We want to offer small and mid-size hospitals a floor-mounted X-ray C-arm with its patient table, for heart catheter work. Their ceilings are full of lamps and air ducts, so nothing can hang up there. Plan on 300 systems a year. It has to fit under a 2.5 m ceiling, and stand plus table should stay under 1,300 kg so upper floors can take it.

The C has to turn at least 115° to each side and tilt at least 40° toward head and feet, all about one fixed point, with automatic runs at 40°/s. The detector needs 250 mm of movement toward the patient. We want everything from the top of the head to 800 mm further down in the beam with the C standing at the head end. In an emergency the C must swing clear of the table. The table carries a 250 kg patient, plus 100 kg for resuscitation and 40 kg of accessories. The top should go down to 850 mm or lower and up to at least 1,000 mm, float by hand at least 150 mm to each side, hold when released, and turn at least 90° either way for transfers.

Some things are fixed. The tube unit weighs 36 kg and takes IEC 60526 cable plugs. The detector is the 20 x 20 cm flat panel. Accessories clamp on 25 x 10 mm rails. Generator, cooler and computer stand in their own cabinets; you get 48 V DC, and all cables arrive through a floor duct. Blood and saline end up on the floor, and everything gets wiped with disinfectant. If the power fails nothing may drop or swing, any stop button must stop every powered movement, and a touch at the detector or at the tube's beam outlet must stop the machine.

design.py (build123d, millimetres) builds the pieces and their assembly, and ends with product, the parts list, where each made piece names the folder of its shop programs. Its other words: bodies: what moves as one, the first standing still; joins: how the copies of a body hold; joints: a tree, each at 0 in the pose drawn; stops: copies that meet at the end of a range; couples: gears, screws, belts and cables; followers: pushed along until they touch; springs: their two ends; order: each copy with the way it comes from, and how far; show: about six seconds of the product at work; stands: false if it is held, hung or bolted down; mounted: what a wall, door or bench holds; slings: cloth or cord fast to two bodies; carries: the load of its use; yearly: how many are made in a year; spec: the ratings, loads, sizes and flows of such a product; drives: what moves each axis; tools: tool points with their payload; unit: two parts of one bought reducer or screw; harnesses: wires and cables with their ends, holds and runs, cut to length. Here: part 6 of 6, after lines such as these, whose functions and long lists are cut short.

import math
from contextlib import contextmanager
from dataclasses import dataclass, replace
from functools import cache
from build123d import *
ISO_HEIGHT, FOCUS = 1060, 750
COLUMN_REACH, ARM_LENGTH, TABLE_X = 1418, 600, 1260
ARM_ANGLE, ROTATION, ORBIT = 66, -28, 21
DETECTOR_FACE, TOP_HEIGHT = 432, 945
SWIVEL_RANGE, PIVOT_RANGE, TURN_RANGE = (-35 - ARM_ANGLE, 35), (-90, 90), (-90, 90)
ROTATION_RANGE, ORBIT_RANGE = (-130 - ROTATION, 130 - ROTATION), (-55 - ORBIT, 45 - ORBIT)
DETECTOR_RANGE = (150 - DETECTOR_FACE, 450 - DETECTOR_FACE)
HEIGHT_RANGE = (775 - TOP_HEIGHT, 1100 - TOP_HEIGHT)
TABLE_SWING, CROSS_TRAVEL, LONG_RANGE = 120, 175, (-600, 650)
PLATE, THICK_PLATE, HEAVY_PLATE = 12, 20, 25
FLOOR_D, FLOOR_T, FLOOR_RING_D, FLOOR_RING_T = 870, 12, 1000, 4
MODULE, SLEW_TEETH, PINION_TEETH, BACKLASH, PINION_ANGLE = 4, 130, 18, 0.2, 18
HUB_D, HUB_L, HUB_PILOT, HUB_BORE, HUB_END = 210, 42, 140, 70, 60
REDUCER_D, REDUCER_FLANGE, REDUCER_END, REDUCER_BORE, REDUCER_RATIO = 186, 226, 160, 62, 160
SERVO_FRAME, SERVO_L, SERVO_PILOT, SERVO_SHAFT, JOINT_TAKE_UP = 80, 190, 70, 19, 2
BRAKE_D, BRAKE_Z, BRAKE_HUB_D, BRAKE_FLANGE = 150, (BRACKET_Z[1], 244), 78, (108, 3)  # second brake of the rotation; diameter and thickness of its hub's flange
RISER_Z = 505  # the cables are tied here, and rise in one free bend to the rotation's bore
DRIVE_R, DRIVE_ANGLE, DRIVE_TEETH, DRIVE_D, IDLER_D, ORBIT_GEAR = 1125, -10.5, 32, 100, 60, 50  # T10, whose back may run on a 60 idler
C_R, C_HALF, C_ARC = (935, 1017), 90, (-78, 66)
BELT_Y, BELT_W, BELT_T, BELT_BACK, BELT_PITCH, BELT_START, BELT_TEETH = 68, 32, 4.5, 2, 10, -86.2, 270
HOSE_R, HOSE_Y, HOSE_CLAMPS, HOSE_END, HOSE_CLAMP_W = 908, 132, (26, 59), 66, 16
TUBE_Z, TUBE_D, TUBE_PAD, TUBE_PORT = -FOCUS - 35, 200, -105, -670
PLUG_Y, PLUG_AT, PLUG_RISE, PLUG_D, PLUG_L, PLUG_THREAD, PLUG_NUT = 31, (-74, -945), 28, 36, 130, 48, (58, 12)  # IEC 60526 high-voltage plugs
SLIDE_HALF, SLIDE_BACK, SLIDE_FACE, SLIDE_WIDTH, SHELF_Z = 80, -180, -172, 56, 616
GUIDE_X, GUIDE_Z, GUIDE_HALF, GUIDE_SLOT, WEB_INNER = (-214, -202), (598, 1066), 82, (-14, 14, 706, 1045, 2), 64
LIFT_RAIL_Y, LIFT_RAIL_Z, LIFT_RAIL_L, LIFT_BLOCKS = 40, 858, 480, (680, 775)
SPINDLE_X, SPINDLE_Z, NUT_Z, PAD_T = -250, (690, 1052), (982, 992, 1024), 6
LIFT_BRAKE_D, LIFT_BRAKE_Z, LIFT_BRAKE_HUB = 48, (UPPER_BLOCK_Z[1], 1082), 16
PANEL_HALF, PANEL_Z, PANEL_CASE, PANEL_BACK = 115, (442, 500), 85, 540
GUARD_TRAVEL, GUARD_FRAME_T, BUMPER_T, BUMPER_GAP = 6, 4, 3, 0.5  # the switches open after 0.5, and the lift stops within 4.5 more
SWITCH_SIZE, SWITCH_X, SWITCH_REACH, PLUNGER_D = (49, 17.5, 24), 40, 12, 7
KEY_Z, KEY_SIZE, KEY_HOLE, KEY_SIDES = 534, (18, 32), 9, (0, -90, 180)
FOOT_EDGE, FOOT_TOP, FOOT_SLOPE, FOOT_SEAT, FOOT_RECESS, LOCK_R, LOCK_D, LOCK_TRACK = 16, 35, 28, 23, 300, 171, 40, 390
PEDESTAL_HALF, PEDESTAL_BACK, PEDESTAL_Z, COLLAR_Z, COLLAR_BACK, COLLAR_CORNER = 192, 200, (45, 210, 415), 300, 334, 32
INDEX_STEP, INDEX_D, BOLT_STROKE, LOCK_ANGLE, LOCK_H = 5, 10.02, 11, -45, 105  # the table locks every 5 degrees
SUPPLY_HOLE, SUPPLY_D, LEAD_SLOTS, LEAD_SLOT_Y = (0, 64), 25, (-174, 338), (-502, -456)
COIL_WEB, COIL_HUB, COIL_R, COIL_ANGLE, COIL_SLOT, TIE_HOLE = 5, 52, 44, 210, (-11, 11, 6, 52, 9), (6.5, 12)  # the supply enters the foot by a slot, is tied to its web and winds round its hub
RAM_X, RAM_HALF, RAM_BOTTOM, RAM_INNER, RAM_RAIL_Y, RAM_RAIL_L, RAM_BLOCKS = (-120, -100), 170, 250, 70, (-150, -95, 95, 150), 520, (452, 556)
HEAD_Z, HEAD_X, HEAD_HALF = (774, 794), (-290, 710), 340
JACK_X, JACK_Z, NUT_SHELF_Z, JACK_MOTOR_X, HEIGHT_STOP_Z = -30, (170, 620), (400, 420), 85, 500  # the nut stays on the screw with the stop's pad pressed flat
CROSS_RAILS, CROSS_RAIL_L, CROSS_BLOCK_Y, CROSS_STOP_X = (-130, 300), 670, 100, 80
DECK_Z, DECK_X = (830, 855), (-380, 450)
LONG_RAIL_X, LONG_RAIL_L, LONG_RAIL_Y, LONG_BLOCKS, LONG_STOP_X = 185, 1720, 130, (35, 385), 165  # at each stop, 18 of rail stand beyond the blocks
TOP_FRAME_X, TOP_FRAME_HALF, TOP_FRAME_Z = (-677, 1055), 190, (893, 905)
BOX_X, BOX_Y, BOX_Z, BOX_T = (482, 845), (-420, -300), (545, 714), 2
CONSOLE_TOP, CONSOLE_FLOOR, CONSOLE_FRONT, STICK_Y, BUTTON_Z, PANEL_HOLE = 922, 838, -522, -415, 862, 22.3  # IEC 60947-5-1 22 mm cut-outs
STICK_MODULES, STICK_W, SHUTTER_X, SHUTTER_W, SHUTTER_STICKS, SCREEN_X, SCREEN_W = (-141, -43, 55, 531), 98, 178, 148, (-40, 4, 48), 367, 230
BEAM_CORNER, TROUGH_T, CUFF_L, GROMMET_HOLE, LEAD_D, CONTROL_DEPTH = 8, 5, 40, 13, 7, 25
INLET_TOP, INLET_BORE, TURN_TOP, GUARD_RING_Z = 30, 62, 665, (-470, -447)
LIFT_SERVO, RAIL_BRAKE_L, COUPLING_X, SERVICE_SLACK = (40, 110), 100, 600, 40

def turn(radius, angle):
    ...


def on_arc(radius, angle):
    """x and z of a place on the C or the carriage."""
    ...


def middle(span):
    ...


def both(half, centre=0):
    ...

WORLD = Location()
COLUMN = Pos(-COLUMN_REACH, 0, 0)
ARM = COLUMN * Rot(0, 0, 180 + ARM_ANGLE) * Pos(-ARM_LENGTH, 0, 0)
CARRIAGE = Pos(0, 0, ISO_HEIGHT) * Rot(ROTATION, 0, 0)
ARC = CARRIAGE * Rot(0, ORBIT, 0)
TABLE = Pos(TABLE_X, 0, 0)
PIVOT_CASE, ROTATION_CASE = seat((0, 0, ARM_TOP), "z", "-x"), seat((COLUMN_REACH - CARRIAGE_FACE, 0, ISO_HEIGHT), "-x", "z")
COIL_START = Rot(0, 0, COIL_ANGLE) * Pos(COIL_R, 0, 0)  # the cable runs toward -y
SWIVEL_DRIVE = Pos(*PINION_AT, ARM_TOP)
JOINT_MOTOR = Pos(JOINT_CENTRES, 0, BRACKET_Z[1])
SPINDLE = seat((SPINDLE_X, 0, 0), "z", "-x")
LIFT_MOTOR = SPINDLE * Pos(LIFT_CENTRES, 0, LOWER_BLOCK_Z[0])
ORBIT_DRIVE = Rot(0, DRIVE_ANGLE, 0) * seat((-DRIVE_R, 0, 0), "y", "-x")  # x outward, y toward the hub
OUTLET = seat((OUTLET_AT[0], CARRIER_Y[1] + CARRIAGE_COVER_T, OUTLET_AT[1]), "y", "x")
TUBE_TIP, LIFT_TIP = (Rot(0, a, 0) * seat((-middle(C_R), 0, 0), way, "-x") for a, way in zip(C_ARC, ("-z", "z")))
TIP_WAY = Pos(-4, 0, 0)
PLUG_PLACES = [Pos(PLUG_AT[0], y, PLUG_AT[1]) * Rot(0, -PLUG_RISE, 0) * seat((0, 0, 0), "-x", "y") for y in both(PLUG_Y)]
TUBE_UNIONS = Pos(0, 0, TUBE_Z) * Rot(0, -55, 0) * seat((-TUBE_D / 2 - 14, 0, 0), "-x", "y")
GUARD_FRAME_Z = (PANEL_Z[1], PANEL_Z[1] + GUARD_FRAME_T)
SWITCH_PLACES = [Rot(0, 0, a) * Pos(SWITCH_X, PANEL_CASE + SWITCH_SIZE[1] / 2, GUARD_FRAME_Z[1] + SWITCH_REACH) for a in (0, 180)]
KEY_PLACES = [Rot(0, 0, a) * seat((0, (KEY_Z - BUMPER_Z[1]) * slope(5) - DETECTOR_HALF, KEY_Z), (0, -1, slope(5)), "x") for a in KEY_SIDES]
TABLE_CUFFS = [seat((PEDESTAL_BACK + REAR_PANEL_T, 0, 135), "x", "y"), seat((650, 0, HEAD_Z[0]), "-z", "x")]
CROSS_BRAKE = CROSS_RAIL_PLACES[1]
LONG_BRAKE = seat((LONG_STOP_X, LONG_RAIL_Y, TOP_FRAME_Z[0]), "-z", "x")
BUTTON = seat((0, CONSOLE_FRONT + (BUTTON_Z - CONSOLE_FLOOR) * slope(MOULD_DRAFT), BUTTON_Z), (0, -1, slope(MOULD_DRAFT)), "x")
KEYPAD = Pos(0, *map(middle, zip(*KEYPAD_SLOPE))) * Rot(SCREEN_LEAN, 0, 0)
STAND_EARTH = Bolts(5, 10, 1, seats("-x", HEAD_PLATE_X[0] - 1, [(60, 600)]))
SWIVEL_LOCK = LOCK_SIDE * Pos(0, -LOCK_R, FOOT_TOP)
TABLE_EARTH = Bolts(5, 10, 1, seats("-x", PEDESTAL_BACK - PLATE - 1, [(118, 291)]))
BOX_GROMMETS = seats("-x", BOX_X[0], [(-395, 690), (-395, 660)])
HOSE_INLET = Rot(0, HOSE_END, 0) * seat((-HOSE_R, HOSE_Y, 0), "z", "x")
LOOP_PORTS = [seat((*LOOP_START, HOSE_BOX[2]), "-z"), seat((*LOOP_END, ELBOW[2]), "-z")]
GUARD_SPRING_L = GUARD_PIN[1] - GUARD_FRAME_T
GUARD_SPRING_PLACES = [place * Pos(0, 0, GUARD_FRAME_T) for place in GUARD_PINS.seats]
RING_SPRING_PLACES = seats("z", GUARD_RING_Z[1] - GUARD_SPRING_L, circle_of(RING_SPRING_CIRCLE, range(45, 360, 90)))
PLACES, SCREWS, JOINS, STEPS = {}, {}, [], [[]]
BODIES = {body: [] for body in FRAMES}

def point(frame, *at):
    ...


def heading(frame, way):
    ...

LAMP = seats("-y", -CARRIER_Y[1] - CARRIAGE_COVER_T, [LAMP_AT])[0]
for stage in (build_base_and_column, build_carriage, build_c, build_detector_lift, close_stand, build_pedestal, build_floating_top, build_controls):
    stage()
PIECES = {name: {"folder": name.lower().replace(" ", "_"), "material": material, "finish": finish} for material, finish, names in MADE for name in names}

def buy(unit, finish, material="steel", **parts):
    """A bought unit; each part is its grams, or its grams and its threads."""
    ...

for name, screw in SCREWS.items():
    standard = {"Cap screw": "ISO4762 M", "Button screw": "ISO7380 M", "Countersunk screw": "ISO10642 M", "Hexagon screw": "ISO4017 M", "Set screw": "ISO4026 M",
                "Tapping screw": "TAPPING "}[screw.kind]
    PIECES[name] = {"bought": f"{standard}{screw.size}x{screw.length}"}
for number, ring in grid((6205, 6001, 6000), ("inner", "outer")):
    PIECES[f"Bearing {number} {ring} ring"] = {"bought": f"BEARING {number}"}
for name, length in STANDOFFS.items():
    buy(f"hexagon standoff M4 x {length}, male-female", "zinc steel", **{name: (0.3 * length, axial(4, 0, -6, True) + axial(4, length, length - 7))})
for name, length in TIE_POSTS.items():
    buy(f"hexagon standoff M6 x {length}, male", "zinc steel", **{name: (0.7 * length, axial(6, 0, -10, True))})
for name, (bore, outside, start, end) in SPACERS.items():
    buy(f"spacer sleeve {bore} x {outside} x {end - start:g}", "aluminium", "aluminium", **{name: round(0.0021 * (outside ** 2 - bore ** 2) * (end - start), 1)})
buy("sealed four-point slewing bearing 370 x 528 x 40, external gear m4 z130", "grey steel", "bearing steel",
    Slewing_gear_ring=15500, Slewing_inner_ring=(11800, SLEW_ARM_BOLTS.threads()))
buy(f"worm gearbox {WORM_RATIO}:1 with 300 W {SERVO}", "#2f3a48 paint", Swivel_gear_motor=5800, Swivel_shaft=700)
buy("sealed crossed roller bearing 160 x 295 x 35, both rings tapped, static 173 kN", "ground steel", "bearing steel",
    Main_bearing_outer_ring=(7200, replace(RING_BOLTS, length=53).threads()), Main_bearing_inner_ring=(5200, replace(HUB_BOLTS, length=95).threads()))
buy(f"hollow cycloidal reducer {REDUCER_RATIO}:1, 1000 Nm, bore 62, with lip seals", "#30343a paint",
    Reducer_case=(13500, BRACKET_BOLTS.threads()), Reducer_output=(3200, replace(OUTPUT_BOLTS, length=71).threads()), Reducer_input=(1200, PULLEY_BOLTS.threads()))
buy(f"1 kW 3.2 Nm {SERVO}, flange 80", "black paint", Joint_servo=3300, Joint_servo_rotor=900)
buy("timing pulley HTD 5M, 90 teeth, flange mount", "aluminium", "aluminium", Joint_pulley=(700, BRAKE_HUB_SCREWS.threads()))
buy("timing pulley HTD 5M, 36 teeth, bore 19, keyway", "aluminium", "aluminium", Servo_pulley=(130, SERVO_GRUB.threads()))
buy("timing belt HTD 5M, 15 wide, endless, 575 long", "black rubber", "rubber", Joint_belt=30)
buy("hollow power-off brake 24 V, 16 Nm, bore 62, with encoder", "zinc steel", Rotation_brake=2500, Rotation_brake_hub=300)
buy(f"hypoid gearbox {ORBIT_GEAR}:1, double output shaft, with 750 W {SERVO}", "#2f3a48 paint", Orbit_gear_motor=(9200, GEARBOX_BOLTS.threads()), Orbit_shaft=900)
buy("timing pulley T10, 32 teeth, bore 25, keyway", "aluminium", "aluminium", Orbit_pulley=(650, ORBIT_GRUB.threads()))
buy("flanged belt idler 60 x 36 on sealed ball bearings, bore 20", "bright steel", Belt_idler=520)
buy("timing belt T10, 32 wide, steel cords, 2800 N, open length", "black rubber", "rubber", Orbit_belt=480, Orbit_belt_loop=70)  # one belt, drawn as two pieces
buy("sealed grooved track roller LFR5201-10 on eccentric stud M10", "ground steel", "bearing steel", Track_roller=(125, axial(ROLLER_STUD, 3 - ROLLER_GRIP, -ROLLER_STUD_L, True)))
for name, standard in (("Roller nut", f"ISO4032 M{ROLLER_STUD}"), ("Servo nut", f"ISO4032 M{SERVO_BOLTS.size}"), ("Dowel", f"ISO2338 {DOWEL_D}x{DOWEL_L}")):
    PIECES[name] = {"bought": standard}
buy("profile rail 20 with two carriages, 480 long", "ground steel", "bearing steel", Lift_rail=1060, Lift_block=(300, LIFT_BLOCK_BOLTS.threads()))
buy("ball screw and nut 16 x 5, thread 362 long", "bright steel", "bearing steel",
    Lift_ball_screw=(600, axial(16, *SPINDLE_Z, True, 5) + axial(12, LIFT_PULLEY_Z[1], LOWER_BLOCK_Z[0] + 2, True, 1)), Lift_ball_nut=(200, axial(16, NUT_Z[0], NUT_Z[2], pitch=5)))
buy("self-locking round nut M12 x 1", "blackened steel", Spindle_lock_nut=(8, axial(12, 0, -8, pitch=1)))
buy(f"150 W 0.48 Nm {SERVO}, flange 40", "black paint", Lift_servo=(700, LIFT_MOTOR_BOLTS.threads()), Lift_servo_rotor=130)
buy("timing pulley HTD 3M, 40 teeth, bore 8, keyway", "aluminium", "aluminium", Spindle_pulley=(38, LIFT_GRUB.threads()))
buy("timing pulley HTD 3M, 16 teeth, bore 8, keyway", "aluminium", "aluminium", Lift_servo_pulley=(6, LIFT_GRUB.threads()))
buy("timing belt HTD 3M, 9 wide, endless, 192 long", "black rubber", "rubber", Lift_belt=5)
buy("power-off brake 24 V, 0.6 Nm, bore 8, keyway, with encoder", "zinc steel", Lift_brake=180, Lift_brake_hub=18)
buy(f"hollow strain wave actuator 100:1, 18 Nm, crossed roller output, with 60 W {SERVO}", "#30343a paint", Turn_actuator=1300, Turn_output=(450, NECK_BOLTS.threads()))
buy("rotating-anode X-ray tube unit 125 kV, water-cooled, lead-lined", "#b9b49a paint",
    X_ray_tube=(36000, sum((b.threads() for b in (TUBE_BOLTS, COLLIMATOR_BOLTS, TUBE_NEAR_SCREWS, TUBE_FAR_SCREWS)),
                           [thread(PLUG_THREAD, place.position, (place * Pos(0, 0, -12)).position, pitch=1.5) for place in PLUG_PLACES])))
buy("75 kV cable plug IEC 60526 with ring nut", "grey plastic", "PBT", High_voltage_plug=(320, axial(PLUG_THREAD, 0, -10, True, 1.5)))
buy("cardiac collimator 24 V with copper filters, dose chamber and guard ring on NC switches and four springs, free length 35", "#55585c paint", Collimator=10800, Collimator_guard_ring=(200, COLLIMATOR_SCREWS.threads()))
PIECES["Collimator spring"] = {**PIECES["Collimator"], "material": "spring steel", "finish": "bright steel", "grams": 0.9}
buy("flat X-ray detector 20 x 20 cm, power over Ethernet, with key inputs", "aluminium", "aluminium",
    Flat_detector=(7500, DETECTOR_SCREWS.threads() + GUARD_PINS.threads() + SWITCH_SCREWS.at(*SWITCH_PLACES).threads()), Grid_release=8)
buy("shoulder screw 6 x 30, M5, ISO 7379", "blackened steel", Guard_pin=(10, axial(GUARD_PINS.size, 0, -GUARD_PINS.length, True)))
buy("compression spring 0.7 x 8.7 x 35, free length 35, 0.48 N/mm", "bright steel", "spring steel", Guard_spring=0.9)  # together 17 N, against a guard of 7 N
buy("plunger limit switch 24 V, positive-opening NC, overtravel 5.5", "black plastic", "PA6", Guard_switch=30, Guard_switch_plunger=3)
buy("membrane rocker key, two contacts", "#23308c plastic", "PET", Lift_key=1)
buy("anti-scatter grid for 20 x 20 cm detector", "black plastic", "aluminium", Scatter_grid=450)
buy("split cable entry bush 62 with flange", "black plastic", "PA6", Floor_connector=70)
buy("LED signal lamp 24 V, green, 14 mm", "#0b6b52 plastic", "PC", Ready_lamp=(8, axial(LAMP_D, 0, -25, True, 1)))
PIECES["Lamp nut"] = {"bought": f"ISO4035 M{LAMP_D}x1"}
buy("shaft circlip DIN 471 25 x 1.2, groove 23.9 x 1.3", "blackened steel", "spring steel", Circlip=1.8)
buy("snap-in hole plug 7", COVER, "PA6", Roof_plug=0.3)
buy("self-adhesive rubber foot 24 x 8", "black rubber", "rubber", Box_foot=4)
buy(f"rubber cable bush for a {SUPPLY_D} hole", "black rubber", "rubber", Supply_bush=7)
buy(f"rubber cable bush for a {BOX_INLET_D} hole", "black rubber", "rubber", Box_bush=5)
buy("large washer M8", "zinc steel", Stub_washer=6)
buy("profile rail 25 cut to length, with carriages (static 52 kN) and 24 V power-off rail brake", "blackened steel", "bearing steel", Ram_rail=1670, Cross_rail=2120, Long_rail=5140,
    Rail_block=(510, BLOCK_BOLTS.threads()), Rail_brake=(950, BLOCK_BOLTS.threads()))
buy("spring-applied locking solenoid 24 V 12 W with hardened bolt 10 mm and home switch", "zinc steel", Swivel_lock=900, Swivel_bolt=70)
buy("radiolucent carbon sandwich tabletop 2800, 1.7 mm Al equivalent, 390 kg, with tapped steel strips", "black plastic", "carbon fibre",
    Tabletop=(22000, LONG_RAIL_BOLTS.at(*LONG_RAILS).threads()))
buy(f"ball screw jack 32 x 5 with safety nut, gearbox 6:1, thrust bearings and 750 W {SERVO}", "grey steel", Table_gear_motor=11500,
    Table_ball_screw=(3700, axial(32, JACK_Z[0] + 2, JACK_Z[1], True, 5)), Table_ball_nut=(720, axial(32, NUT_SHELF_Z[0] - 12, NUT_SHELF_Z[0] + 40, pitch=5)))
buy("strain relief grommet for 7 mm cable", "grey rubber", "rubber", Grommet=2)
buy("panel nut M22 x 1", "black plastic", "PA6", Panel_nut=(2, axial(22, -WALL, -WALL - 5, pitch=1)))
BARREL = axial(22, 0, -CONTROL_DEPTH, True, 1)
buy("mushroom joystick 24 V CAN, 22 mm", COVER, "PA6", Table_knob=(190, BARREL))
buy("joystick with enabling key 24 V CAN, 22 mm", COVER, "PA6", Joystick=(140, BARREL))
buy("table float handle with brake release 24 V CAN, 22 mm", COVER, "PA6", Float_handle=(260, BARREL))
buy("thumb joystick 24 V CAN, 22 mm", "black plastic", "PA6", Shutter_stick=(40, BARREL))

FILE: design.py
buy("emergency stop button 22 mm, two NC contacts", "#8c1c28 plastic", "PA6", Stop_button=(30, BARREL))
buy("push button 22 mm, one NO contact", "grey plastic", "PA6", Enable_button=(25, BARREL))
buy("touch screen module 8 inch 24 V CAN", "#8f9294 plastic", "glass", Touch_screen=320)
for kind, width in (("Joystick", STICK_W), ("Shutter", SHUTTER_W), ("Screen", SCREEN_W)):
    buy(f"membrane keypad 2 x {width // 30} keys", "#c8c9c6 plastic", "PET", **{f"{kind} keypad": round(width / 15)})
for name in ("Joint belt", "Lift belt", "Orbit belt", "Orbit belt loop"):
    PIECES[name]["flexible"] = True

# ======== Wiring
# Rails: 48 V from the system cabinet, which holds the mains parts and a fuse for each feed, to J1 of each board (stand 28 A, table 18 A).
#   24 V and 3.3 V are made on the board behind a 2 A fuse; bus (1 A), loops (0.5 A) and outputs (2 A) have fuses of their own. Column, tube and pedestal each have an earth wire.
#   High voltage, anode drive and cooling water run unbroken from the tube through the floor duct to the generator; these cables are rated for torsion.
# Each servo holds its own drive, encoder and brake, and takes fused 48 V, two lines of safe torque off and CAN from one socket. Its drive keeps the current under the fuse:
#   stand J3 swivel, J4 pivot, J6 orbit (10 A each), J5 rotation (25 A), J7 detector lift (5 A), J8 detector turn (3 A); table J5 lift (25 A).
#   Rotation and detector lift have a second brake and encoder beyond their belts; the servo shuts both brakes when the encoders disagree.
# Stand J9: collimator; J10: ready lamp; J14: detector guard. The detector has power and data on one Cat6.
# Table J9: console; J10 swivel lock and its home switch, J11 cross brake, J12 long brake; J13: stop buttons.
# One link cable in the floor duct joins J2 of the table to J2 of the stand, pin to pin: STOP_A, STOP_B, GUARD, GND and CAN.
# Emergency stop: one contact of each button lies in series from +24 V to STOP_A, the other from STOP_B to GND. These are the only feed of K1 and the only
#   return of K2 on both boards, so any button takes both torque lines off all seven servos.
# Collision: the switches of detector guard and collimator lie in series and feed GUARD, which holds K3 on both boards. The enable button feeds it
#   while it is held, so that the operator can back out. Each controller reads its own GUARD_2, the stand's the switches and the table's the button:
#   while the button is closed, all axes are held to creep speed.
# CAN runs at 250 kbit/s on twisted pairs; each board is one end of the trunk and has 120 ohm. The longest stub is 7.4 m, where 11 are allowed.
HARNESSES = []
CAN = [("CANH", "yellow"), ("CANL", "green")]
BUS = [("BUS_24V", "red"), ("GND", "black"), *CAN]
STO = [("STO_A", "white"), ("STO_B", "brown")]
STOP_LOOP = [("LOOP_24V", "red"), ("STOP_A", "white"), ("STOP_B", "brown"), ("GND", "black")]
GUARD_LOOP = [STOP_LOOP[0], ("GUARD_1", "grey")]
CONSOLE_BUS = [*BUS, ("GUARD_2", "violet")]
LINK = [*STOP_LOOP[1:3], ("GUARD", "violet"), *BUS[1:]]


def socket(board, reference):
    return {"board": f"Control board-{board}", "ref": reference, "keyed": "coding pins and a label"}


def end(copy, by, frame, at, out, row=None, **more):
    return {"on": copy, "by": by, "at": point(frame, *at), "out": heading(frame, out), **({"row": heading(frame, row)} if row else {}), **more}


def terminals(copy, frame, at, out, row=None):
    """A unit's terminals, wired after the cable is drawn in."""
    return end(copy, "screw", frame, at, out, row)


def hold(frame, at, way, **by):
    return {**by, "at": point(frame, *at), "along": heading(frame, way)}


def run(start, length, finish, frame=WORLD, *spots, **more):
    return {"via": [start, length, *(point(frame, *spot) for spot in spots), finish], **more}


def cable(kind, start, finish, cores=(), amps=0.0, **more):
    """The first two cores carry the current."""
    rows = [[net, str(k + 1), str(k + 1), colour, amps if k < 2 else 0.05] for k, (net, colour) in enumerate(cores)]
    return {"kind": kind, "from": start, "to": finish, **({"cores": rows} if rows else {}), **more}


def servo_cable(number, size, motor, amps):
    """A hybrid: two power cores, two thin ones for the torque lines and a screened twisted pair."""
    thin = [(net, f"{colour} 0.25 mm2") for net, colour in STO + CAN]
    return cable(f"6x{size} screened twisted pair robot cable", f"J{number + 2}", motor, [(f"+48V_{number}", "red"), ("GND", "black"), *thin], amps, d={1.5: 9, 0.75: 7.5, 0.34: 6.1}[size])


def power_cores(net, plus, minus, amps):
    """Two 2.5 mm2 cores for each pole: net, pin at the board, pin at the other end, colour, amps."""
    poles = [(net, pin, "red") for pin in plus] + [("GND", pin, "black") for pin in minus]
    return [[name, str(pin), str(k), f"{colour} 2.5 mm2", amps / 2] for k, (name, pin, colour) in enumerate(poles, 1)]


def heavy_servo_cable(amps):
    signals = [[net, pin, str(k), colour, 0.05] for k, (pin, (net, colour)) in enumerate(zip("3748", STO + CAN), 5)]
    return {"kind": "8x1.5 screened twisted pair robot cable", "d": 11.5, "from": "J5", "to": "servo", "cores": power_cores("+48V_3", (5, 6), (1, 2), amps) + signals}


def output_cable(number, load, amps, *more):
    return cable(f"{2 + len(more)}x0.34 robot cable", f"J{number + 9}", load, [("OUT_24V", "red"), (f"OUT{number}", "blue"), *more], amps)


def supply_cables(inlet, amps):
    control = [[net, str(k + 5), str(k + 1), colour, 0.05] for k, (net, colour) in enumerate(LINK)]
    return [{"kind": "4x2.5 robot cable", "from": "J1", "to": inlet, "cores": power_cores("+48V", (3, 4), (1, 2), amps)},
            {"kind": "6x0.34 screened twisted pair robot cable", "from": inlet, "to": "J2", "cores": control}]


def earth_ring(copy, frame, screw, out):
    place = frame * screw.seats[0]
    return {**end(copy, "ring M5", place, (0, 0, -screw.grip), "z", "z"), "out": heading(frame, out)}


def servo_harness(name, after, board, lead, motor, length, frame, *spots):
    HARNESSES.append({"name": name, "after": after, "ends": {lead["from"]: socket(board, lead["from"]), "servo": motor},
                      "runs": [run(lead["from"], length, "servo", frame, *spots)], "cables": [lead]})


def round_the_c(radius, y, angles):
    return [(x, y, z) for x, z in (on_arc(radius, a) for a in angles)]


BIG_HOSE, LOOP_HOSE, TABLE_HOSE = "grey conduit 56", "dark grey conduit 31.5", "grey conduit 45"
POLES, WATER, GUARD_PLUG = ("anode", "cathode"), ("flow", "return"), (56, 0, PANEL_BACK + 8)
EARTH = ["PE", "floor.11", "earth.1", "2.5 mm2 flex green-yellow"]
HARNESSES.append({
    "name": "Stand", "after": "@far slide shell",
    "ends": {
        **{f"J{k}": socket(1, f"J{k}") for k in (1, 2, 3, 6, 7, 8, 9, 10, 14)},
        "floor": {"by": "open", "at": point(ARM), "out": [0, 0, 1]},  # it goes on in the floor duct
        "earth": earth_ring("Cap screw M5x10-1", COLUMN, STAND_EARTH, "-z"),
        "swivel": terminals("Swivel gear motor-1", ARM * SWIVEL_DRIVE, (-170, -30, 45), (0.6, -0.8, 0)),
        "orbit": terminals("Orbit gear motor-1", CARRIAGE * ORBIT_DRIVE, (30, -210, 0), (0.6, 0.8, 0), "z"),
        "lamp": terminals("Ready lamp-1", CARRIAGE * LAMP, (0, 0, -25), "-z"),
        "lift": end("Lift servo-1", "M12 8", ARC * LIFT_MOTOR, (0, 0, LIFT_SERVO[1]), "z", amps=6),  # Y-coded hybrid
        "turn": end("Turn actuator-1", "M8 6", ARC, (-20, 20, TURN_TOP), "z"),
        "detector": end("Flat detector-1", "RJ45", ARC, (0, 0, PANEL_BACK), "z", "x"),
        "guard": {"by": "JST SM 2", "body": "detector", "at": point(ARC, *GUARD_PLUG), "out": heading(ARC, "-x"), "mates": "Detector guard.plug", "after": "@detector"},
        "tube": terminals("X ray tube-1", ARC * TUBE_UNIONS, (0, 0, 0), "z", "y"),
        **{name: end("X ray tube-1", "fitting", ARC * TUBE_UNIONS, (x, 0, 0), "z") for name, x in zip(WATER, both(20))},
        **{name: end("X ray tube-1", "mould", ARC * place, (0, 0, PLUG_NUT[1]), "z", drawn=f"High voltage plug-{k}") for k, (name, place) in enumerate(zip(POLES, PLUG_PLACES), 1)},
        "collimator": terminals("Collimator-1", ARC, (65, 25, -610), (0.6, 0, -0.8)),
    },

    "holds": {
        "arm": hold(ARM, (340, -4, 116), (0.96, 0, -0.28), tie="Tie post-2"),
        "riser": hold(COLUMN, (0, 0, RISER_Z), "z", tie="Long tie post-1"),
        "leads": hold(COLUMN, (-41, -92, RISER_Z), "-z", tie="Tie post-1"),
        "carriage": hold(CARRIAGE, (-1172, 0, 0), "x", tie="Long tie post-2"),
        "cuff": hold(CARRIAGE * OUTLET, (0, 0, CUFF_L / 2), "z", by="Carriage cuff-1"),
        **{f"clamp {k}": hold(ARC * Rot(0, a, 0), (-HOSE_R, HOSE_Y, 0), "z", by=f"Hose clamp-{k}") for k, a in enumerate(HOSE_CLAMPS, 1)},
        "box": hold(ARC * HOSE_INLET, (0, 0, 0), "z"),
        "loop start": hold(ARC * LOOP_PORTS[0], (0, 0, -2), "z", by="Hose box-1"),
        "loop end": hold(ARC * LOOP_PORTS[1], (0, 0, -2), "-z", by="Loop elbow-1"),
        "slide": hold(ARC, (-103, 14, 780), (0.6, 0, -0.8), tie="Detector slide-1"),
        "tip": hold(ARC * LIFT_TIP * TIP_WAY, (-11.5, 0, 12), "-z", by="tape", on="Lift frame-1"),
        **{f"sleeve {k}": hold(ARC * Rot(0, a, 0), (-972, 0, 0), "-z") for k, a in ((1, 18), (2, -30))},
        "cradle": hold(ARC * Rot(0, C_ARC[0] + 4, 0), (-972, 0, 0), "-z"),
        "barrel": hold(ARC, (TUBE_D / 2 + 3.5, -10, TUBE_Z), "z", by="tape", on="X ray tube-1"),
    },
    "runs": [
        run("floor", 555, "arm", ARM, (30, -2, 110), (120, -4, 150), (250, -4, 140), cover="ties"),
        run("swivel", 260, "arm", ARM, (200, 28, 155), (290, 15, 135)),
        run("arm", 720, "riser", ARM, (425, 0, 88), (480, 0, 45), (540, 0, 30), (590, 0, 65), (ARM_LENGTH, 0, 130), (ARM_LENGTH, 0, 330), cover="braid"),
        run("J1", 155, "riser", COLUMN, (30, -45, 585), (8, -20, 540)),
        run("J2", 175, "riser", COLUMN, (25, -68, 580), (0, -30, 540)),
        run("J3", 178, "riser", COLUMN, (15, -20, 600), (0, -10, 530)),
        run("earth", 175, "riser", COLUMN, (85, 50, 555), (25, 15, 525)),
        *(run(f"J{k}", length, "leads", COLUMN, (10, y, z), (-38, -90, z - 60))
          for k, length, y, z in ((6, 340, -40, 730), (7, 205, -88, 615), (8, 230, -88, 640), (9, 280, -88, 685), (10, 305, -88, 710), (14, 345, -88, 750))),
        run("leads", 170, "riser", COLUMN, (-20, -46, 448), cover="ties"),
        run("riser", 1020, "carriage", COLUMN, (-15, 20, 620), (-90, 45, 740), (-180, 25, 870), (-195, 0, 970), (-130, 0, 1050), (-20, 0, ISO_HEIGHT), (200, 0, ISO_HEIGHT),
            cover="braid"),
        run("carriage", 530, "orbit", CARRIAGE, (-1115, -25, -5), (-1100, -55, -45), (-1135, -40, -85), (-1166, -10, -130), (-1166, 0, -215), (-1148, 0, -300)),
        run("carriage", 155, "lamp", CARRIAGE, (-1120, -30, 20)),
        run("carriage", 200, "cuff", CARRIAGE, (-1118, 22, -8), (-1095, 90, -20), cover="braid"),
        run("cuff", 1800, "clamp 1", CARRIAGE, (-1080, 260, -60), (-950, 340, -150), (-763, 250, -173), (-683, 250, -100), (-641, 250, 21), (-652, 250, 171), (-693, 250, 326),
            (-715, 190, 480), cover=BIG_HOSE),
        run("clamp 1", 520, "clamp 2", ARC, *round_the_c(HOSE_R, HOSE_Y, (37, 48)), cover=BIG_HOSE),
        run("clamp 2", 113, "box", cover=BIG_HOSE),
        run("box", 215, "lift", ARC, (-310, 105, 862), (-295, 55, 872), (-300, 10, 840)),
        run("box", 235, "tip", ARC, (-318, 112, 863), (-300, 66, 892), (-325, 18, 902), cover="ties"),
        run("tip", 828, "sleeve 1", ARC, *round_the_c(972, 0, range(58, 20, -8)), cover="braid"),
        run("sleeve 1", 816, "sleeve 2", ARC, *round_the_c(972, 0, range(10, -30, -8)), cover="ties"),
        run("sleeve 2", 748, "cradle", ARC, *round_the_c(972, 0, range(-38, -72, -8)), cover="braid"),
        *(run("cradle", 200, name, ARC, (-200, y, -960)) for name, y in zip(POLES, both(12))),
        *(run("cradle", 230, name, ARC, (-200, y, -938), (-130, 1.4 * y, -925)) for name, y in (*zip(WATER, both(12)), ("tube", 0))),
        run("cradle", 510, "barrel", ARC, (-195, -21, -950), (-150, -42, -955), (-110, -68, -955), (-45, -79, -945), (10, -79, -925), (76, -45, -870)),
        run("barrel", 200, "collimator", ARC, (104, 15, -700), (100, 25, -660)),
        run("box", 92, "loop start", ARC, (-335, 128, 830)),
        run("loop start", 680, "loop end", ARC, (-335, 122, 660), (-315, 125, 550), (-255, 130, 510), (-195, 130, 555), (-150, 125, 660), cover=LOOP_HOSE),
        run("loop end", 200, "slide", ARC, (-133, 110, 835), (-128, 72, 852), (-125, 30, 822)),
        run("slide", 125, "turn"),
        run("slide", 334, "detector", ARC, (-20, 5, 715), (0, 0, 660)),
        run("slide", 320, "guard", ARC, (-14, 0, 722), (8, 0, 660), (10, 0, 590), (16, 0, 558)),
    ],
    "wires": [EARTH, ["PE", "floor.12", "tube.1", EARTH[3]]],
    "cables": [
        *supply_cables("floor", 28),
        servo_cable(1, 1.5, "swivel", 7), servo_cable(4, 1.5, "orbit", 10), servo_cable(5, 0.75, "lift", 3.5), servo_cable(6, 0.34, "turn", 1.4),
        cable("6x0.34 screened twisted pair robot cable", "J9", "collimator", CONSOLE_BUS + GUARD_LOOP[1:], 0.5),
        cable("2x0.25 robot cable", "J14", "guard", GUARD_LOOP, 0.06),
        output_cable(1, "lamp", 0.02),
        cable("Cat6 robot cable", "floor", "detector", d=6),
        *(cable("75 kV X-ray torsion cable", "floor", pole, d=14) for pole in POLES),
        cable("anode motor torsion cable", "floor", "tube", d=7.5),
        *(cable("PU hose 10x8", "floor", union, d=10) for union in WATER),
    ],
})
servo_harness("Pivot", "@stand", 1, servo_cable(2, 1.5, "servo", 8), end("Joint servo-1", "M17 6", COLUMN * PIVOT_CASE * JOINT_MOTOR, (0, 0, SERVO_L), "z"), 265, COLUMN, (0, -30, 660), (-95, -22, 640))
servo_harness("Rotation", "@stand", 1, heavy_servo_cable(24), end("Joint servo-2", "M23 8", COLUMN * ROTATION_CASE * JOINT_MOTOR, (-SERVO_FRAME / 2, -15, 165), "-x"), 525,
              COLUMN, (10, -35, 715), (-45, -70, 800), (-140, -70, 1000))
servo_harness("Table lift", "Table ball screw-1", 2, heavy_servo_cable(16), end("Table gear motor-1", "M23 8", TABLE, (JACK_MOTOR_X + 15, SERVO_FRAME / 2, 315), "y"), 215, TABLE, (92, 135, 295), (92, 155, 240))


def short_lead(name, after, kind, start, finish, length, frame, *spots):
    """A ready-made lead between two units."""
    HARNESSES.append({"name": name, "after": after, "ends": {"unit": start, "node": finish}, "runs": [run("unit", length, "node", frame, *spots)], "cables": [cable(kind, "unit", "node")]})


BRAKE_LEAD = "6x0.14 screened cable"
short_lead("Rotation brake", "@stand", BRAKE_LEAD, end("Rotation brake-1", "lead", COLUMN * ROTATION_CASE, (24, 62, BRAKE_Z[1]), "z"),
           end("Joint servo-2", "M8 6", COLUMN * ROTATION_CASE * JOINT_MOTOR, (0, SERVO_FRAME / 2, 165), "y"), 215, COLUMN * ROTATION_CASE, (40, 85, 310), (95, 105, 365))
HARNESSES.append({
    "name": "Lift brake", "after": "@detector lift",
    "ends": {"brake": end("Lift brake-1", "lead", ARC, (SPINDLE_X, -LIFT_BRAKE_D / 2, middle(LIFT_BRAKE_Z)), "-y"),
             "servo": terminals("Lift servo-1", ARC * LIFT_MOTOR, (0, LIFT_SERVO[0] / 2, 98), (0, 0.6, 0.8))},
    "holds": {"plate": hold(ARC, (GUIDE_X[0] - 3, -62, 950), "-z", by="tape", on="Guide plate-1")},
    "runs": [run("brake", 155, "plate", ARC, (-238, -60, 1035)), run("plate", 215, "servo", ARC, (-262, -50, 860))], "cables": [cable(BRAKE_LEAD, "brake", "servo")],
})
HARNESSES.append({
    "name": "Detector guard", "after": "Guard switch-2",
    "ends": {"plug": {"by": "JST SM 2", "body": "detector", "at": point(ARC, *GUARD_PLUG), "out": heading(ARC, "x"), "mates": "Stand.guard"},
             **{f"switch {k}": terminals(f"Guard switch-{k}", ARC * place, (0, 0, SWITCH_SIZE[2]), "z", "x") for k, place in enumerate(SWITCH_PLACES, 1)}},
    "holds": {"fork": hold(ARC, (80, -14, PANEL_BACK + 1.5), "-y", by="tape", on="Flat detector-1")},
    "runs": [run("plug", 23, "fork"), run("fork", 150, "switch 1", ARC, (80, 40, 548), (60, 85, 558)), run("fork", 185, "switch 2", ARC, (60, -75, 550), (-10, -94, 558))],
    "wires": [[net, a, b, "AWG24 grey", 0.06] for net, a, b in (("LOOP_24V", "plug.1", "switch 1.1"), ("GUARD_0", "switch 1.2", "switch 2.1"), ("GUARD_1", "switch 2.2", "plug.2"))],
})
for k, place in enumerate(KEY_PLACES, 1):
    side = ARC * Rot(0, 0, KEY_SIDES[k - 1])
    short_lead(f"Lift key {k}", "@detector shell", "ribbon 3-way", end(f"Lift key-{k}", "lead", ARC * place, (0, 0, 0), "-z", "x"),
               end("Flat detector-1", "JST GH 3", side, (0, -40, PANEL_BACK), "z", "x"), 115, side, (0, -112, 540), (0, -75, 558))
KEYPADS = [*((f"Joystick keypad-{k}", x, stick, x) for k, (x, stick) in enumerate(zip(STICK_MODULES, ("Table knob-1", "Joystick-1", "Joystick-2", "Float handle-1")), 1)),
           ("Shutter keypad-1", SHUTTER_X, "Shutter stick-2", SHUTTER_X + SHUTTER_STICKS[1]), ("Screen keypad-1", SCREEN_X, "Touch screen-1", SCREEN_X)]
for k, (keypad, x, node, node_x) in enumerate(KEYPADS, 1):  # the CAN node of each module scans its keys
    short_lead(f"Keypad {k}", node, "FFC 10-way 0.5 pitch", end(keypad, "lead", TABLE * Pos(x, 0, 0) * KEYPAD, (node_x - x, 11, 0), "-z", "x"),
               end(node, "FFC 10", TABLE, (node_x, STICK_Y - 11, CONSOLE_TOP - 21), "-y", "x"), 60, TABLE, (node_x, -462, 899))

# The table's supply leaves the floor duct at a slant and lies on the foot's web as a spiral, which winds and unwinds with the swivel.
COIL_Z = COIL_WEB + 8.5
SUPPLY_COIL = [(*turn(COIL_R + rise, COIL_ANGLE - 50 * k), COIL_Z + lift) for k, (rise, lift) in enumerate(((0, 0), (1, 0), (2, 0), (4, 0), (7, 2), (12, 6), (18, 9), (20, 12)), 1)]
HARNESSES.append({
    "name": "Table supply", "after": "Table ball screw-1",
    "ends": {"J1": socket(2, "J1"), "J2": socket(2, "J2"), "earth": earth_ring("Cap screw M5x10-2", TABLE, TABLE_EARTH, "-y"),
             "floor": {"by": "open", "at": point(TABLE * COIL_START, 0, 36, 2), "out": heading(TABLE * COIL_START, (0, -0.87, 0.5))}},  # it goes on in the floor duct
    "holds": {"web": hold(TABLE * COIL_START, (0, -TIE_HOLE[0], COIL_Z), "-y", tie="Table foot-1"), "fork": hold(TABLE, (40, 98, 122), (0.7, 0.5, 0.5), tie="Tie post-3")},
    "runs": [run("floor", 44, "web", cover="braid"), run("web", 528, "fork", TABLE, *SUPPLY_COIL, (-30, 56, 33), (-8, 63, 48), (0, 64, 66), (12, 72, 94), cover="braid"),
             run("fork", 125, "J1"), run("fork", 130, "J2"),
             run("fork", 300, "earth", TABLE, (100, 118, 180), (130, 100, 280), (175, 80, 291))],
    "wires": [EARTH], "cables": supply_cables("floor", 18),
})
HARNESSES.append({
    "name": "Swivel lock", "after": "Table ball screw-1",
    "ends": {"J10": {**socket(2, "J10"), "fitted_in_place": True}, "lock": end("Swivel lock-1", "lead", TABLE * SWIVEL_LOCK, (0, 0, LOCK_H), "z")},
    "holds": {"back": hold(TABLE, (PEDESTAL_BACK - PLATE - 3.5, -50, 90), "y", by="tape", on="Pedestal back-1")},
    "runs": [run("J10", 265, "back", TABLE, (125, 85, 200), (155, 62, 115), (180, 10, 90)), run("back", 205, "lock", TABLE, (176, -105, 115), (165, -121, 165), (140, -121, 180))],
    "cables": [output_cable(1, "lock", 0.5, ("HOME", "white"), BUS[1])],
})
HARNESSES.append({
    "name": "Table top", "after": "Stop block-5",
    "ends": {
        **{f"J{k}": socket(2, f"J{k}") for k in (9, 11, 12, 13)},
        "cross brake": terminals("Rail brake-1", TABLE * CROSS_BRAKE, (-30, -24, 25), "-y"),
        "long brake": terminals("Rail brake-2", TABLE * LONG_BRAKE, (30, 24, 32), "y"),
        **{name: {"by": f"M12 {pins}", "body": "ram", "at": point(TABLE, COUPLING_X, -395, z), "out": [1, 0, 0], "mates": f"{mate}.plug", "fitted_in_place": True}
           for name, pins, z, mate in (("bus", 5, 690, "Console bus"), ("stop", 4, 660, "Stop buttons"))},
    },
    "holds": {
        **{f"cuff {k}": hold(TABLE * place, (0, 0, CUFF_L / 2), "z", by=f"Table cuff-{k}") for k, place in enumerate(TABLE_CUFFS, 1)},
        "deck": hold(TABLE, (DECK_X[1] + 4.5, 60, middle(DECK_Z)), "y", tie="Cross deck-1"),
        **{f"deck {k}": hold(TABLE, (x, 45, DECK_Z[1] + 3), "-x", by="tape", on="Cross deck-1") for k, x in ((1, 410), (2, 250))},
        "box": hold(TABLE, (620, -320, 672), (0.6, -0.8, 0)),
    },
    "runs": [
        *(run(f"J{k}", z - 5, "cuff 1", TABLE, (128, 68, z), (146, 30, z / 2 + 70), (165, 4, 140)) for k, z in ((13, 182), (9, 204), (11, 242), (12, 256))),
        run("cuff 1", 1040, "cuff 2", TABLE, (340, 0, 105), (470, 0, 70), (610, 0, 120), (680, 0, 280), (670, 0, 480), cover=TABLE_HOSE),
        run("cuff 2", 400, "deck", TABLE, (645, 20, 825), (600, 130, 843), (500, 160, 843), cover="braid"),
        run("deck", 200, "cross brake", TABLE, (452, 0, 828)),
        run("deck", 92, "deck 1", TABLE, (456, 36, 853), (440, 32, 858)),
        run("deck 1", 161, "deck 2"),
        run("deck 2", 105, "long brake", TABLE, (205, 60, 858)),
        run("cuff 2", 430, "box", TABLE, (645, -30, 812), (630, -90, 806), (605, -170, 745), (590, -250, 680)),
        *(run("box", 255, name, TABLE, (690, -325, z), (735, -360, z), (700, -395, z)) for name, z in (("bus", 690), ("stop", 660))),
    ],
    "cables": [cable("5x0.34 screened twisted pair robot cable", "J9", "bus", CONSOLE_BUS, 0.5), cable("4x0.34 robot cable", "J13", "stop", STOP_LOOP, 0.06),
               output_cable(2, "cross brake", 0.2), output_cable(3, "long brake", 0.2)],
})


def console_harness(name, k, mate, pins, cores, amps, length, sag, devices, wires):
    """A white lead from the connection box, whose cores go on from device to device, taped to the console's floor between them."""
    inlet, outlet = Vector(LEAD_SLOTS[k], CONSOLE_FRONT + 10, CONSOLE_FLOOR - 4 - LEAD_D / 2), BOX_GROMMETS[1 - k]
    stripped = Vector(inlet.X, LEAD_SLOT_Y[1] - 6, CONSOLE_FLOOR + 7)
    stations = [("cores", stripped)] + [(copy, (place * Pos(0, 0, -CONTROL_DEPTH)).position) for copy, place, _ in devices]
    holds = {"box": hold(TABLE * outlet, (0, 0, 0), "z", by=f"Grommet-{2 - k}", after="@console"), "console": hold(TABLE, inlet, "y", tie="Console floor-1")}
    runs = [run("plug", 78, "box"), run("box", length, "console", TABLE, *sag, cover="white sleeve"), run("console", 54, "cores")]
    for n, ((first, a), (second, b)) in enumerate(zip(stations, stations[1:]), 1):
        spot = Vector((a.X + b.X) / 2, -446 - 6 * (n % 2) - 14 * (1 - k), CONSOLE_FLOOR + 2)
        free = round((a - spot).length) + SERVICE_SLACK
        if "button" in first:  # a button hangs on a spur, and the other cores pass it
            first = f"tape {n - 1}"
            free = round(math.dist(holds[first]["at"], point(TABLE, *spot))) + 3
        holds[f"tape {n}"] = hold(TABLE, spot, "x", by="tape", on="Console floor-1")
        runs.append({"via": [first, free, f"tape {n}", round((b - spot).length) + SERVICE_SLACK, second]})
    HARNESSES.append({
        "name": name, "after": "Console floor-1", "holds": holds, "runs": runs, "wires": wires,
        "ends": {"plug": {"by": f"M12 {pins}", "body": "ram", "at": point(TABLE * outlet, 0, 0, BOX_X[0] - COUPLING_X), "out": [-1, 0, 0], "mates": f"Table top.{mate}",
                          "fitted_in_place": True, "after": "@console"},
                 "cores": hold(TABLE, stripped, (0, 0.8, 0.6), by="strip", body="cross frame"),
                 **{copy: end(copy, plug, TABLE * place, (0, 0, -CONTROL_DEPTH), "-z", "x", keyed="a label") for copy, place, plug in devices}},
        "cables": [cable(f"{len(cores)}x0.34 screened twisted pair robot cable", "plug", "cores", cores, amps, d=LEAD_D - 1)],
    })


def on_console(copy, x):
    return copy, Pos(x, STICK_Y, CONSOLE_TOP), "JST PH 4"


BUS_DEVICES = [("Enable button-1", Pos(STICK_MODULES[3], 0, 0) * BUTTON, "JST PH 2"), on_console("Float handle-1", STICK_MODULES[3]), on_console("Touch screen-1", SCREEN_X),
               *(on_console(f"Shutter stick-{k}", SHUTTER_X + SHUTTER_STICKS[k - 1]) for k in (3, 2, 1)),
               *map(on_console, ("Joystick-2", "Joystick-1", "Table knob-1"), STICK_MODULES[2::-1])]
BUS_CHAIN = ["cores"] + [copy for copy, *_ in BUS_DEVICES[1:]]
BUS_WIRES = [[net, f"{a}.{pin}", f"{b}.{pin}", f"AWG26 {colour}", 0.5 if pin < 3 else 0.05] for a, b in zip(BUS_CHAIN, BUS_CHAIN[1:]) for pin, (net, colour) in enumerate(BUS, 1)]
ENABLE_WIRES = [[CONSOLE_BUS[core - 1][0], f"cores.{core}", f"Enable button-1.{pin}", f"AWG26 {CONSOLE_BUS[core - 1][1]}", 0.06] for pin, core in ((1, 1), (2, 5))]
STOP_BUTTONS = [(f"Stop button-{k}", Pos(x, 0, 0) * BUTTON, "JST PH 4") for k, x in enumerate(STICK_MODULES[:3], 1)]


def stop_channel(channel, pin):
    """One contact of each button, in series between two cores."""
    contacts = [f"cores.{pin}", *(f"{copy}.{pin + side}" for copy, *_ in STOP_BUTTONS for side in (0, 1)), f"cores.{pin + 1}"]
    nets = (STOP_LOOP[pin - 1][0], f"STOP_{channel}1", f"STOP_{channel}2", STOP_LOOP[pin][0])
    return [[net, a, b, f"AWG26 {dict(STOP_LOOP)['STOP_' + channel]}", 0.06] for net, a, b in zip(nets, contacts[::2], contacts[1::2])]


STOP_WIRES = stop_channel("A", 1) + stop_channel("B", 3)
console_harness("Console bus", 1, "bus", 5, CONSOLE_BUS, 0.5, 500, [(400, -420, 650), (335, -500, 665), (338, -555, 790)], BUS_DEVICES, BUS_WIRES + ENABLE_WIRES)
console_harness("Stop buttons", 0, "stop", 4, STOP_LOOP, 0.06, 870, [(380, -430, 645), (260, -465, 625), (120, -490, 612), (-40, -515, 648), (-160, -550, 740)],
                STOP_BUTTONS, STOP_WIRES)


# ======== Motion
def axis_joint(name, kind, on, moves, frame, way, travel=None, **more):
    return {"name": name, "type": kind, "on": on, "moves": moves, "at": point(frame), "axis": heading(frame, way), **({"range": list(travel)} if travel else {}), **more}


def shaft_joint(body, on, frame):
    return axis_joint(body, "hinge", on, body, frame, "z")


def end_stops(joint, travel, buffers, blocks):
    return [{"joint": joint, "at": end, "between": [buffer, hit]} for end, buffer, hit in zip(travel, buffers, blocks)]


def guard_springs(piece, places, lower, upper):
    return [{"copy": f"{piece}-{k}", "from": [lower, point(ARC * place)], "to": [upper, point(ARC * place, 0, 0, GUARD_SPRING_L)]} for k, place in enumerate(places, 1)]


product = {
    "name": "Floor-mounted C-arm angiography system",
    "yearly": 300,
    "pieces": PIECES,
    "bodies": BODIES,
    "joins": JOINS,
    "joints": [
        axis_joint("swivel", "hinge", "floor", "arm", ARM * Pos(0, 0, FLOOR_T + 20), "z", SWIVEL_RANGE),
        axis_joint("pivot", "hinge", "arm", "column", COLUMN * PIVOT_CASE * Pos(0, 0, HUB_END), "z", PIVOT_RANGE),
        axis_joint("rotation", "hinge", "column", "carriage", COLUMN * ROTATION_CASE * Pos(0, 0, HUB_END), "-z", ROTATION_RANGE),
        axis_joint("orbit", "hinge", "carriage", "C", CARRIAGE, "y", ORBIT_RANGE),
        axis_joint("detector lift", "slide", "C", "slide", ARC * Pos(SLIDE_FACE, 0, middle(LIFT_BLOCKS)), "z", DETECTOR_RANGE),
        axis_joint("detector turn", "hinge", "slide", "detector", ARC * Pos(0, 0, SHELF_Z), "z", TURN_RANGE),
        axis_joint("detector guard", "slide", "detector", "detector guard", ARC * Pos(0, 0, middle(GUARD_FRAME_Z)), "z", (0, GUARD_TRAVEL)),
        *(axis_joint(f"guard plunger {k}", "slide", "detector", f"guard plunger {k}", ARC * place, "z", (0, GUARD_TRAVEL)) for k, place in enumerate(SWITCH_PLACES, 1)),
        axis_joint("collimator guard", "slide", "C", "collimator guard", ARC * Pos(0, 0, middle(GUARD_RING_Z)), "-z", (0, GUARD_TRAVEL)),
        axis_joint("table swivel", "hinge", "floor", "pedestal", TABLE * Pos(0, 0, FOOT_TOP), "z", both(TABLE_SWING), holds_by=["Swivel bolt-1", "Index ring-1"],
                   after={"lock bolt": BOLT_STROKE}),
        axis_joint("table lift", "slide", "pedestal", "ram", TABLE * Pos(RAM_X[0], 0, middle(RAM_BLOCKS)), "z", HEIGHT_RANGE),
        axis_joint("cross slide", "slide", "ram", "cross frame", TABLE * Pos(middle(CROSS_RAILS), 0, HEAD_Z[1]), "y", both(CROSS_TRAVEL), holds_by=["Rail brake-1", "Cross rail-2"]),
        axis_joint("long slide", "slide", "cross frame", "top", TABLE * Pos(LONG_STOP_X, 0, TOP_FRAME_Z[0]), "x", LONG_RANGE, holds_by=["Rail brake-2", "Long rail-2"],
                   after={"pivot": 90, "swivel": -40}),  # the stand makes way for the last of the travel toward the head
        axis_joint("lock bolt", "slide", "pedestal", "lock bolt", TABLE * SWIVEL_LOCK, "z", (0, BOLT_STROKE)),  # the solenoid lifts it, and the unit's own spring drops it
        shaft_joint("swivel pinion", "arm", ARM * SWIVEL_DRIVE),
        shaft_joint("pivot input", "column", COLUMN * PIVOT_CASE * Pos(0, 0, REDUCER_END)),
        shaft_joint("pivot rotor", "column", COLUMN * PIVOT_CASE * JOINT_MOTOR),
        shaft_joint("rotation input", "column", COLUMN * ROTATION_CASE * Pos(0, 0, REDUCER_END)),
        shaft_joint("rotation rotor", "column", COLUMN * ROTATION_CASE * JOINT_MOTOR),
        shaft_joint("orbit pulley", "carriage", CARRIAGE * ORBIT_DRIVE),
        shaft_joint("lift screw", "C", ARC * SPINDLE * Pos(0, 0, SPINDLE_Z[0])),
        shaft_joint("lift rotor", "C", ARC * LIFT_MOTOR),
        shaft_joint("table screw", "pedestal", TABLE * Pos(JACK_X, 0, JACK_Z[0])),
    ],
    "couples": [
        {"follows": "swivel pinion", "drive": "swivel", "ratio": SLEW_TEETH / PINION_TEETH, "between": ["Swivel pinion-1", "Slewing gear ring-1"]},
        {"follows": "pivot input", "drive": "pivot", "ratio": REDUCER_RATIO, "between": ["Reducer input-1", "Reducer output-1"], "unit": True},
        {"follows": "pivot rotor", "drive": "pivot input", "between": ["Servo pulley-1", "Joint pulley-1"], "belt": "Joint belt-1"},
        {"follows": "rotation input", "drive": "rotation", "ratio": REDUCER_RATIO, "between": ["Reducer input-2", "Reducer output-2"], "unit": True},
        {"follows": "rotation rotor", "drive": "rotation input", "between": ["Servo pulley-2", "Joint pulley-2"], "belt": "Joint belt-2"},
        {"follows": "orbit pulley", "drive": "orbit", "ratio": math.tau * C_R[1] / BELT_PITCH / DRIVE_TEETH, "between": ["Orbit pulley-1", "Orbit belt-1"], "belt": "Orbit belt loop-1"},
        {"follows": "lift screw", "drive": "detector lift", "ratio": -360 / 5, "between": ["Lift ball screw-1", "Lift ball nut-1"], "unit": True},
        {"follows": "lift rotor", "drive": "lift screw", "between": ["Lift servo pulley-1", "Spindle pulley-1"], "belt": "Lift belt-1"},
        {"follows": "table screw", "drive": "table lift", "ratio": -360 / 5, "between": ["Table ball screw-1", "Table ball nut-1"], "unit": True},
    ],
    "followers": [{"joint": f"guard plunger {k}", "between": [f"Guard switch plunger-{k}", "Guard frame-1"], "toward": -1} for k in (1, 2)],  # by the switch's own spring

    "drives": [  # motor torque x ratio x efficiency, or what the gearing bears if that is less
        {"joint": "swivel", "by": ["Swivel gear motor-1", "Swivel shaft-1"], "rated": 500, "peak": 900, "speed": 10, "brake": True},
        {"joint": "pivot", "by": ["Joint servo-1", "Joint servo rotor-1"], "rated": 950, "peak": 2000, "speed": 15, "brake": True},
        {"joint": "rotation", "by": ["Joint servo-2", "Joint servo rotor-2"], "rated": 950, "peak": 2000, "speed": 45, "brake": True},
        {"joint": "orbit", "by": ["Orbit gear motor-1", "Orbit shaft-1"], "rated": 1100, "peak": 2200, "speed": 18, "brake": True},
        {"joint": "detector lift", "by": ["Lift servo-1", "Lift servo rotor-1"], "rated": 1200, "peak": 2000, "speed": 90, "brake": True},
        {"joint": "detector turn", "by": ["Turn actuator-1", "Turn output-1"], "rated": 18, "peak": 40, "speed": 30, "brake": True},
        {"joint": "table lift", "by": ["Table gear motor-1", "Table ball screw-1"], "rated": 12000, "peak": 18000, "speed": 40, "brake": True},
    ],
    "tools": [{"on": "Flat detector-1", "at": point(ARC, 0, 0, PANEL_Z[0]), "payload_kg": 0},
              {"on": "Tabletop-1", "at": [250, 0, TOP_HEIGHT], "payload_kg": 390}],
    "stops": [
        *end_stops("detector lift", DETECTOR_RANGE, ["Lift buffer-1", "Lift buffer-3"], ["Lift ball nut-1", "Nut bracket-1"]),
        *end_stops("detector guard", (0, GUARD_TRAVEL), ["Guard frame-1"] * 2, ["Flat detector-1", "Detector shell-1"]),
        *end_stops("table swivel", both(TABLE_SWING), ["Stop pad-1", "Stop pad-2"], ["Swing stop-1", "Swing stop-2"]),
        *end_stops("table lift", HEIGHT_RANGE, ["Stop pad-3", "Stop pad-4"], ["Stop block-2", "Stop block-5"]),
        *end_stops("cross slide", both(CROSS_TRAVEL), ["Stop pad-6", "Stop pad-5"], ["Stop block-3", "Stop block-4"]),
        *end_stops("long slide", LONG_RANGE, ["Stop pad-7", "Stop pad-8"], ["Stop block-8", "Stop block-9"]),
    ],
    "springs": [*guard_springs("Guard spring", GUARD_SPRING_PLACES, "detector guard", "detector"), *guard_springs("Collimator spring", RING_SPRING_PLACES, "C", "collimator guard")],
    "slings": [["Bellows-1", "pedestal", "ram"]],  # it folds between them and never goes taut
    "harnesses": HARNESSES,
    "order": STEPS[0],
    "show": [
        {"move": {"rotation": -ROTATION, "orbit": -ORBIT, "table lift": -25, "long slide": 120, "cross slide": 30}, "seconds": 1.5},
        {"move": {"detector lift": -170, "detector turn": 45}, "seconds": 1},
        {"move": {"orbit": -25 - ORBIT, "rotation": 35 - ROTATION}, "seconds": 1.5},
        {"move": {"orbit": -ORBIT, "rotation": 105 - ROTATION, "detector lift": 0, "detector turn": 0}, "seconds": 1.5},
        {"move": {"rotation": -ROTATION, "cross slide": 0, "long slide": 500}, "seconds": 1.5},
        {"move": {"swivel": -30, "pivot": 22, "table lift": 140}, "seconds": 1.2},
    ],
    "carries": [{"on": ["Tabletop-1"], "newtons": 3830}],  # patient 250 kg, resuscitation 100 kg, accessories 40 kg
    "stands": False,
    "mounted": ["Floor plate-1", "Table foot-1"],  # the anchors belong to the building
    "spec": {"grams": (665 + 500) * 1000, "volts": 48},  # stand and table
}
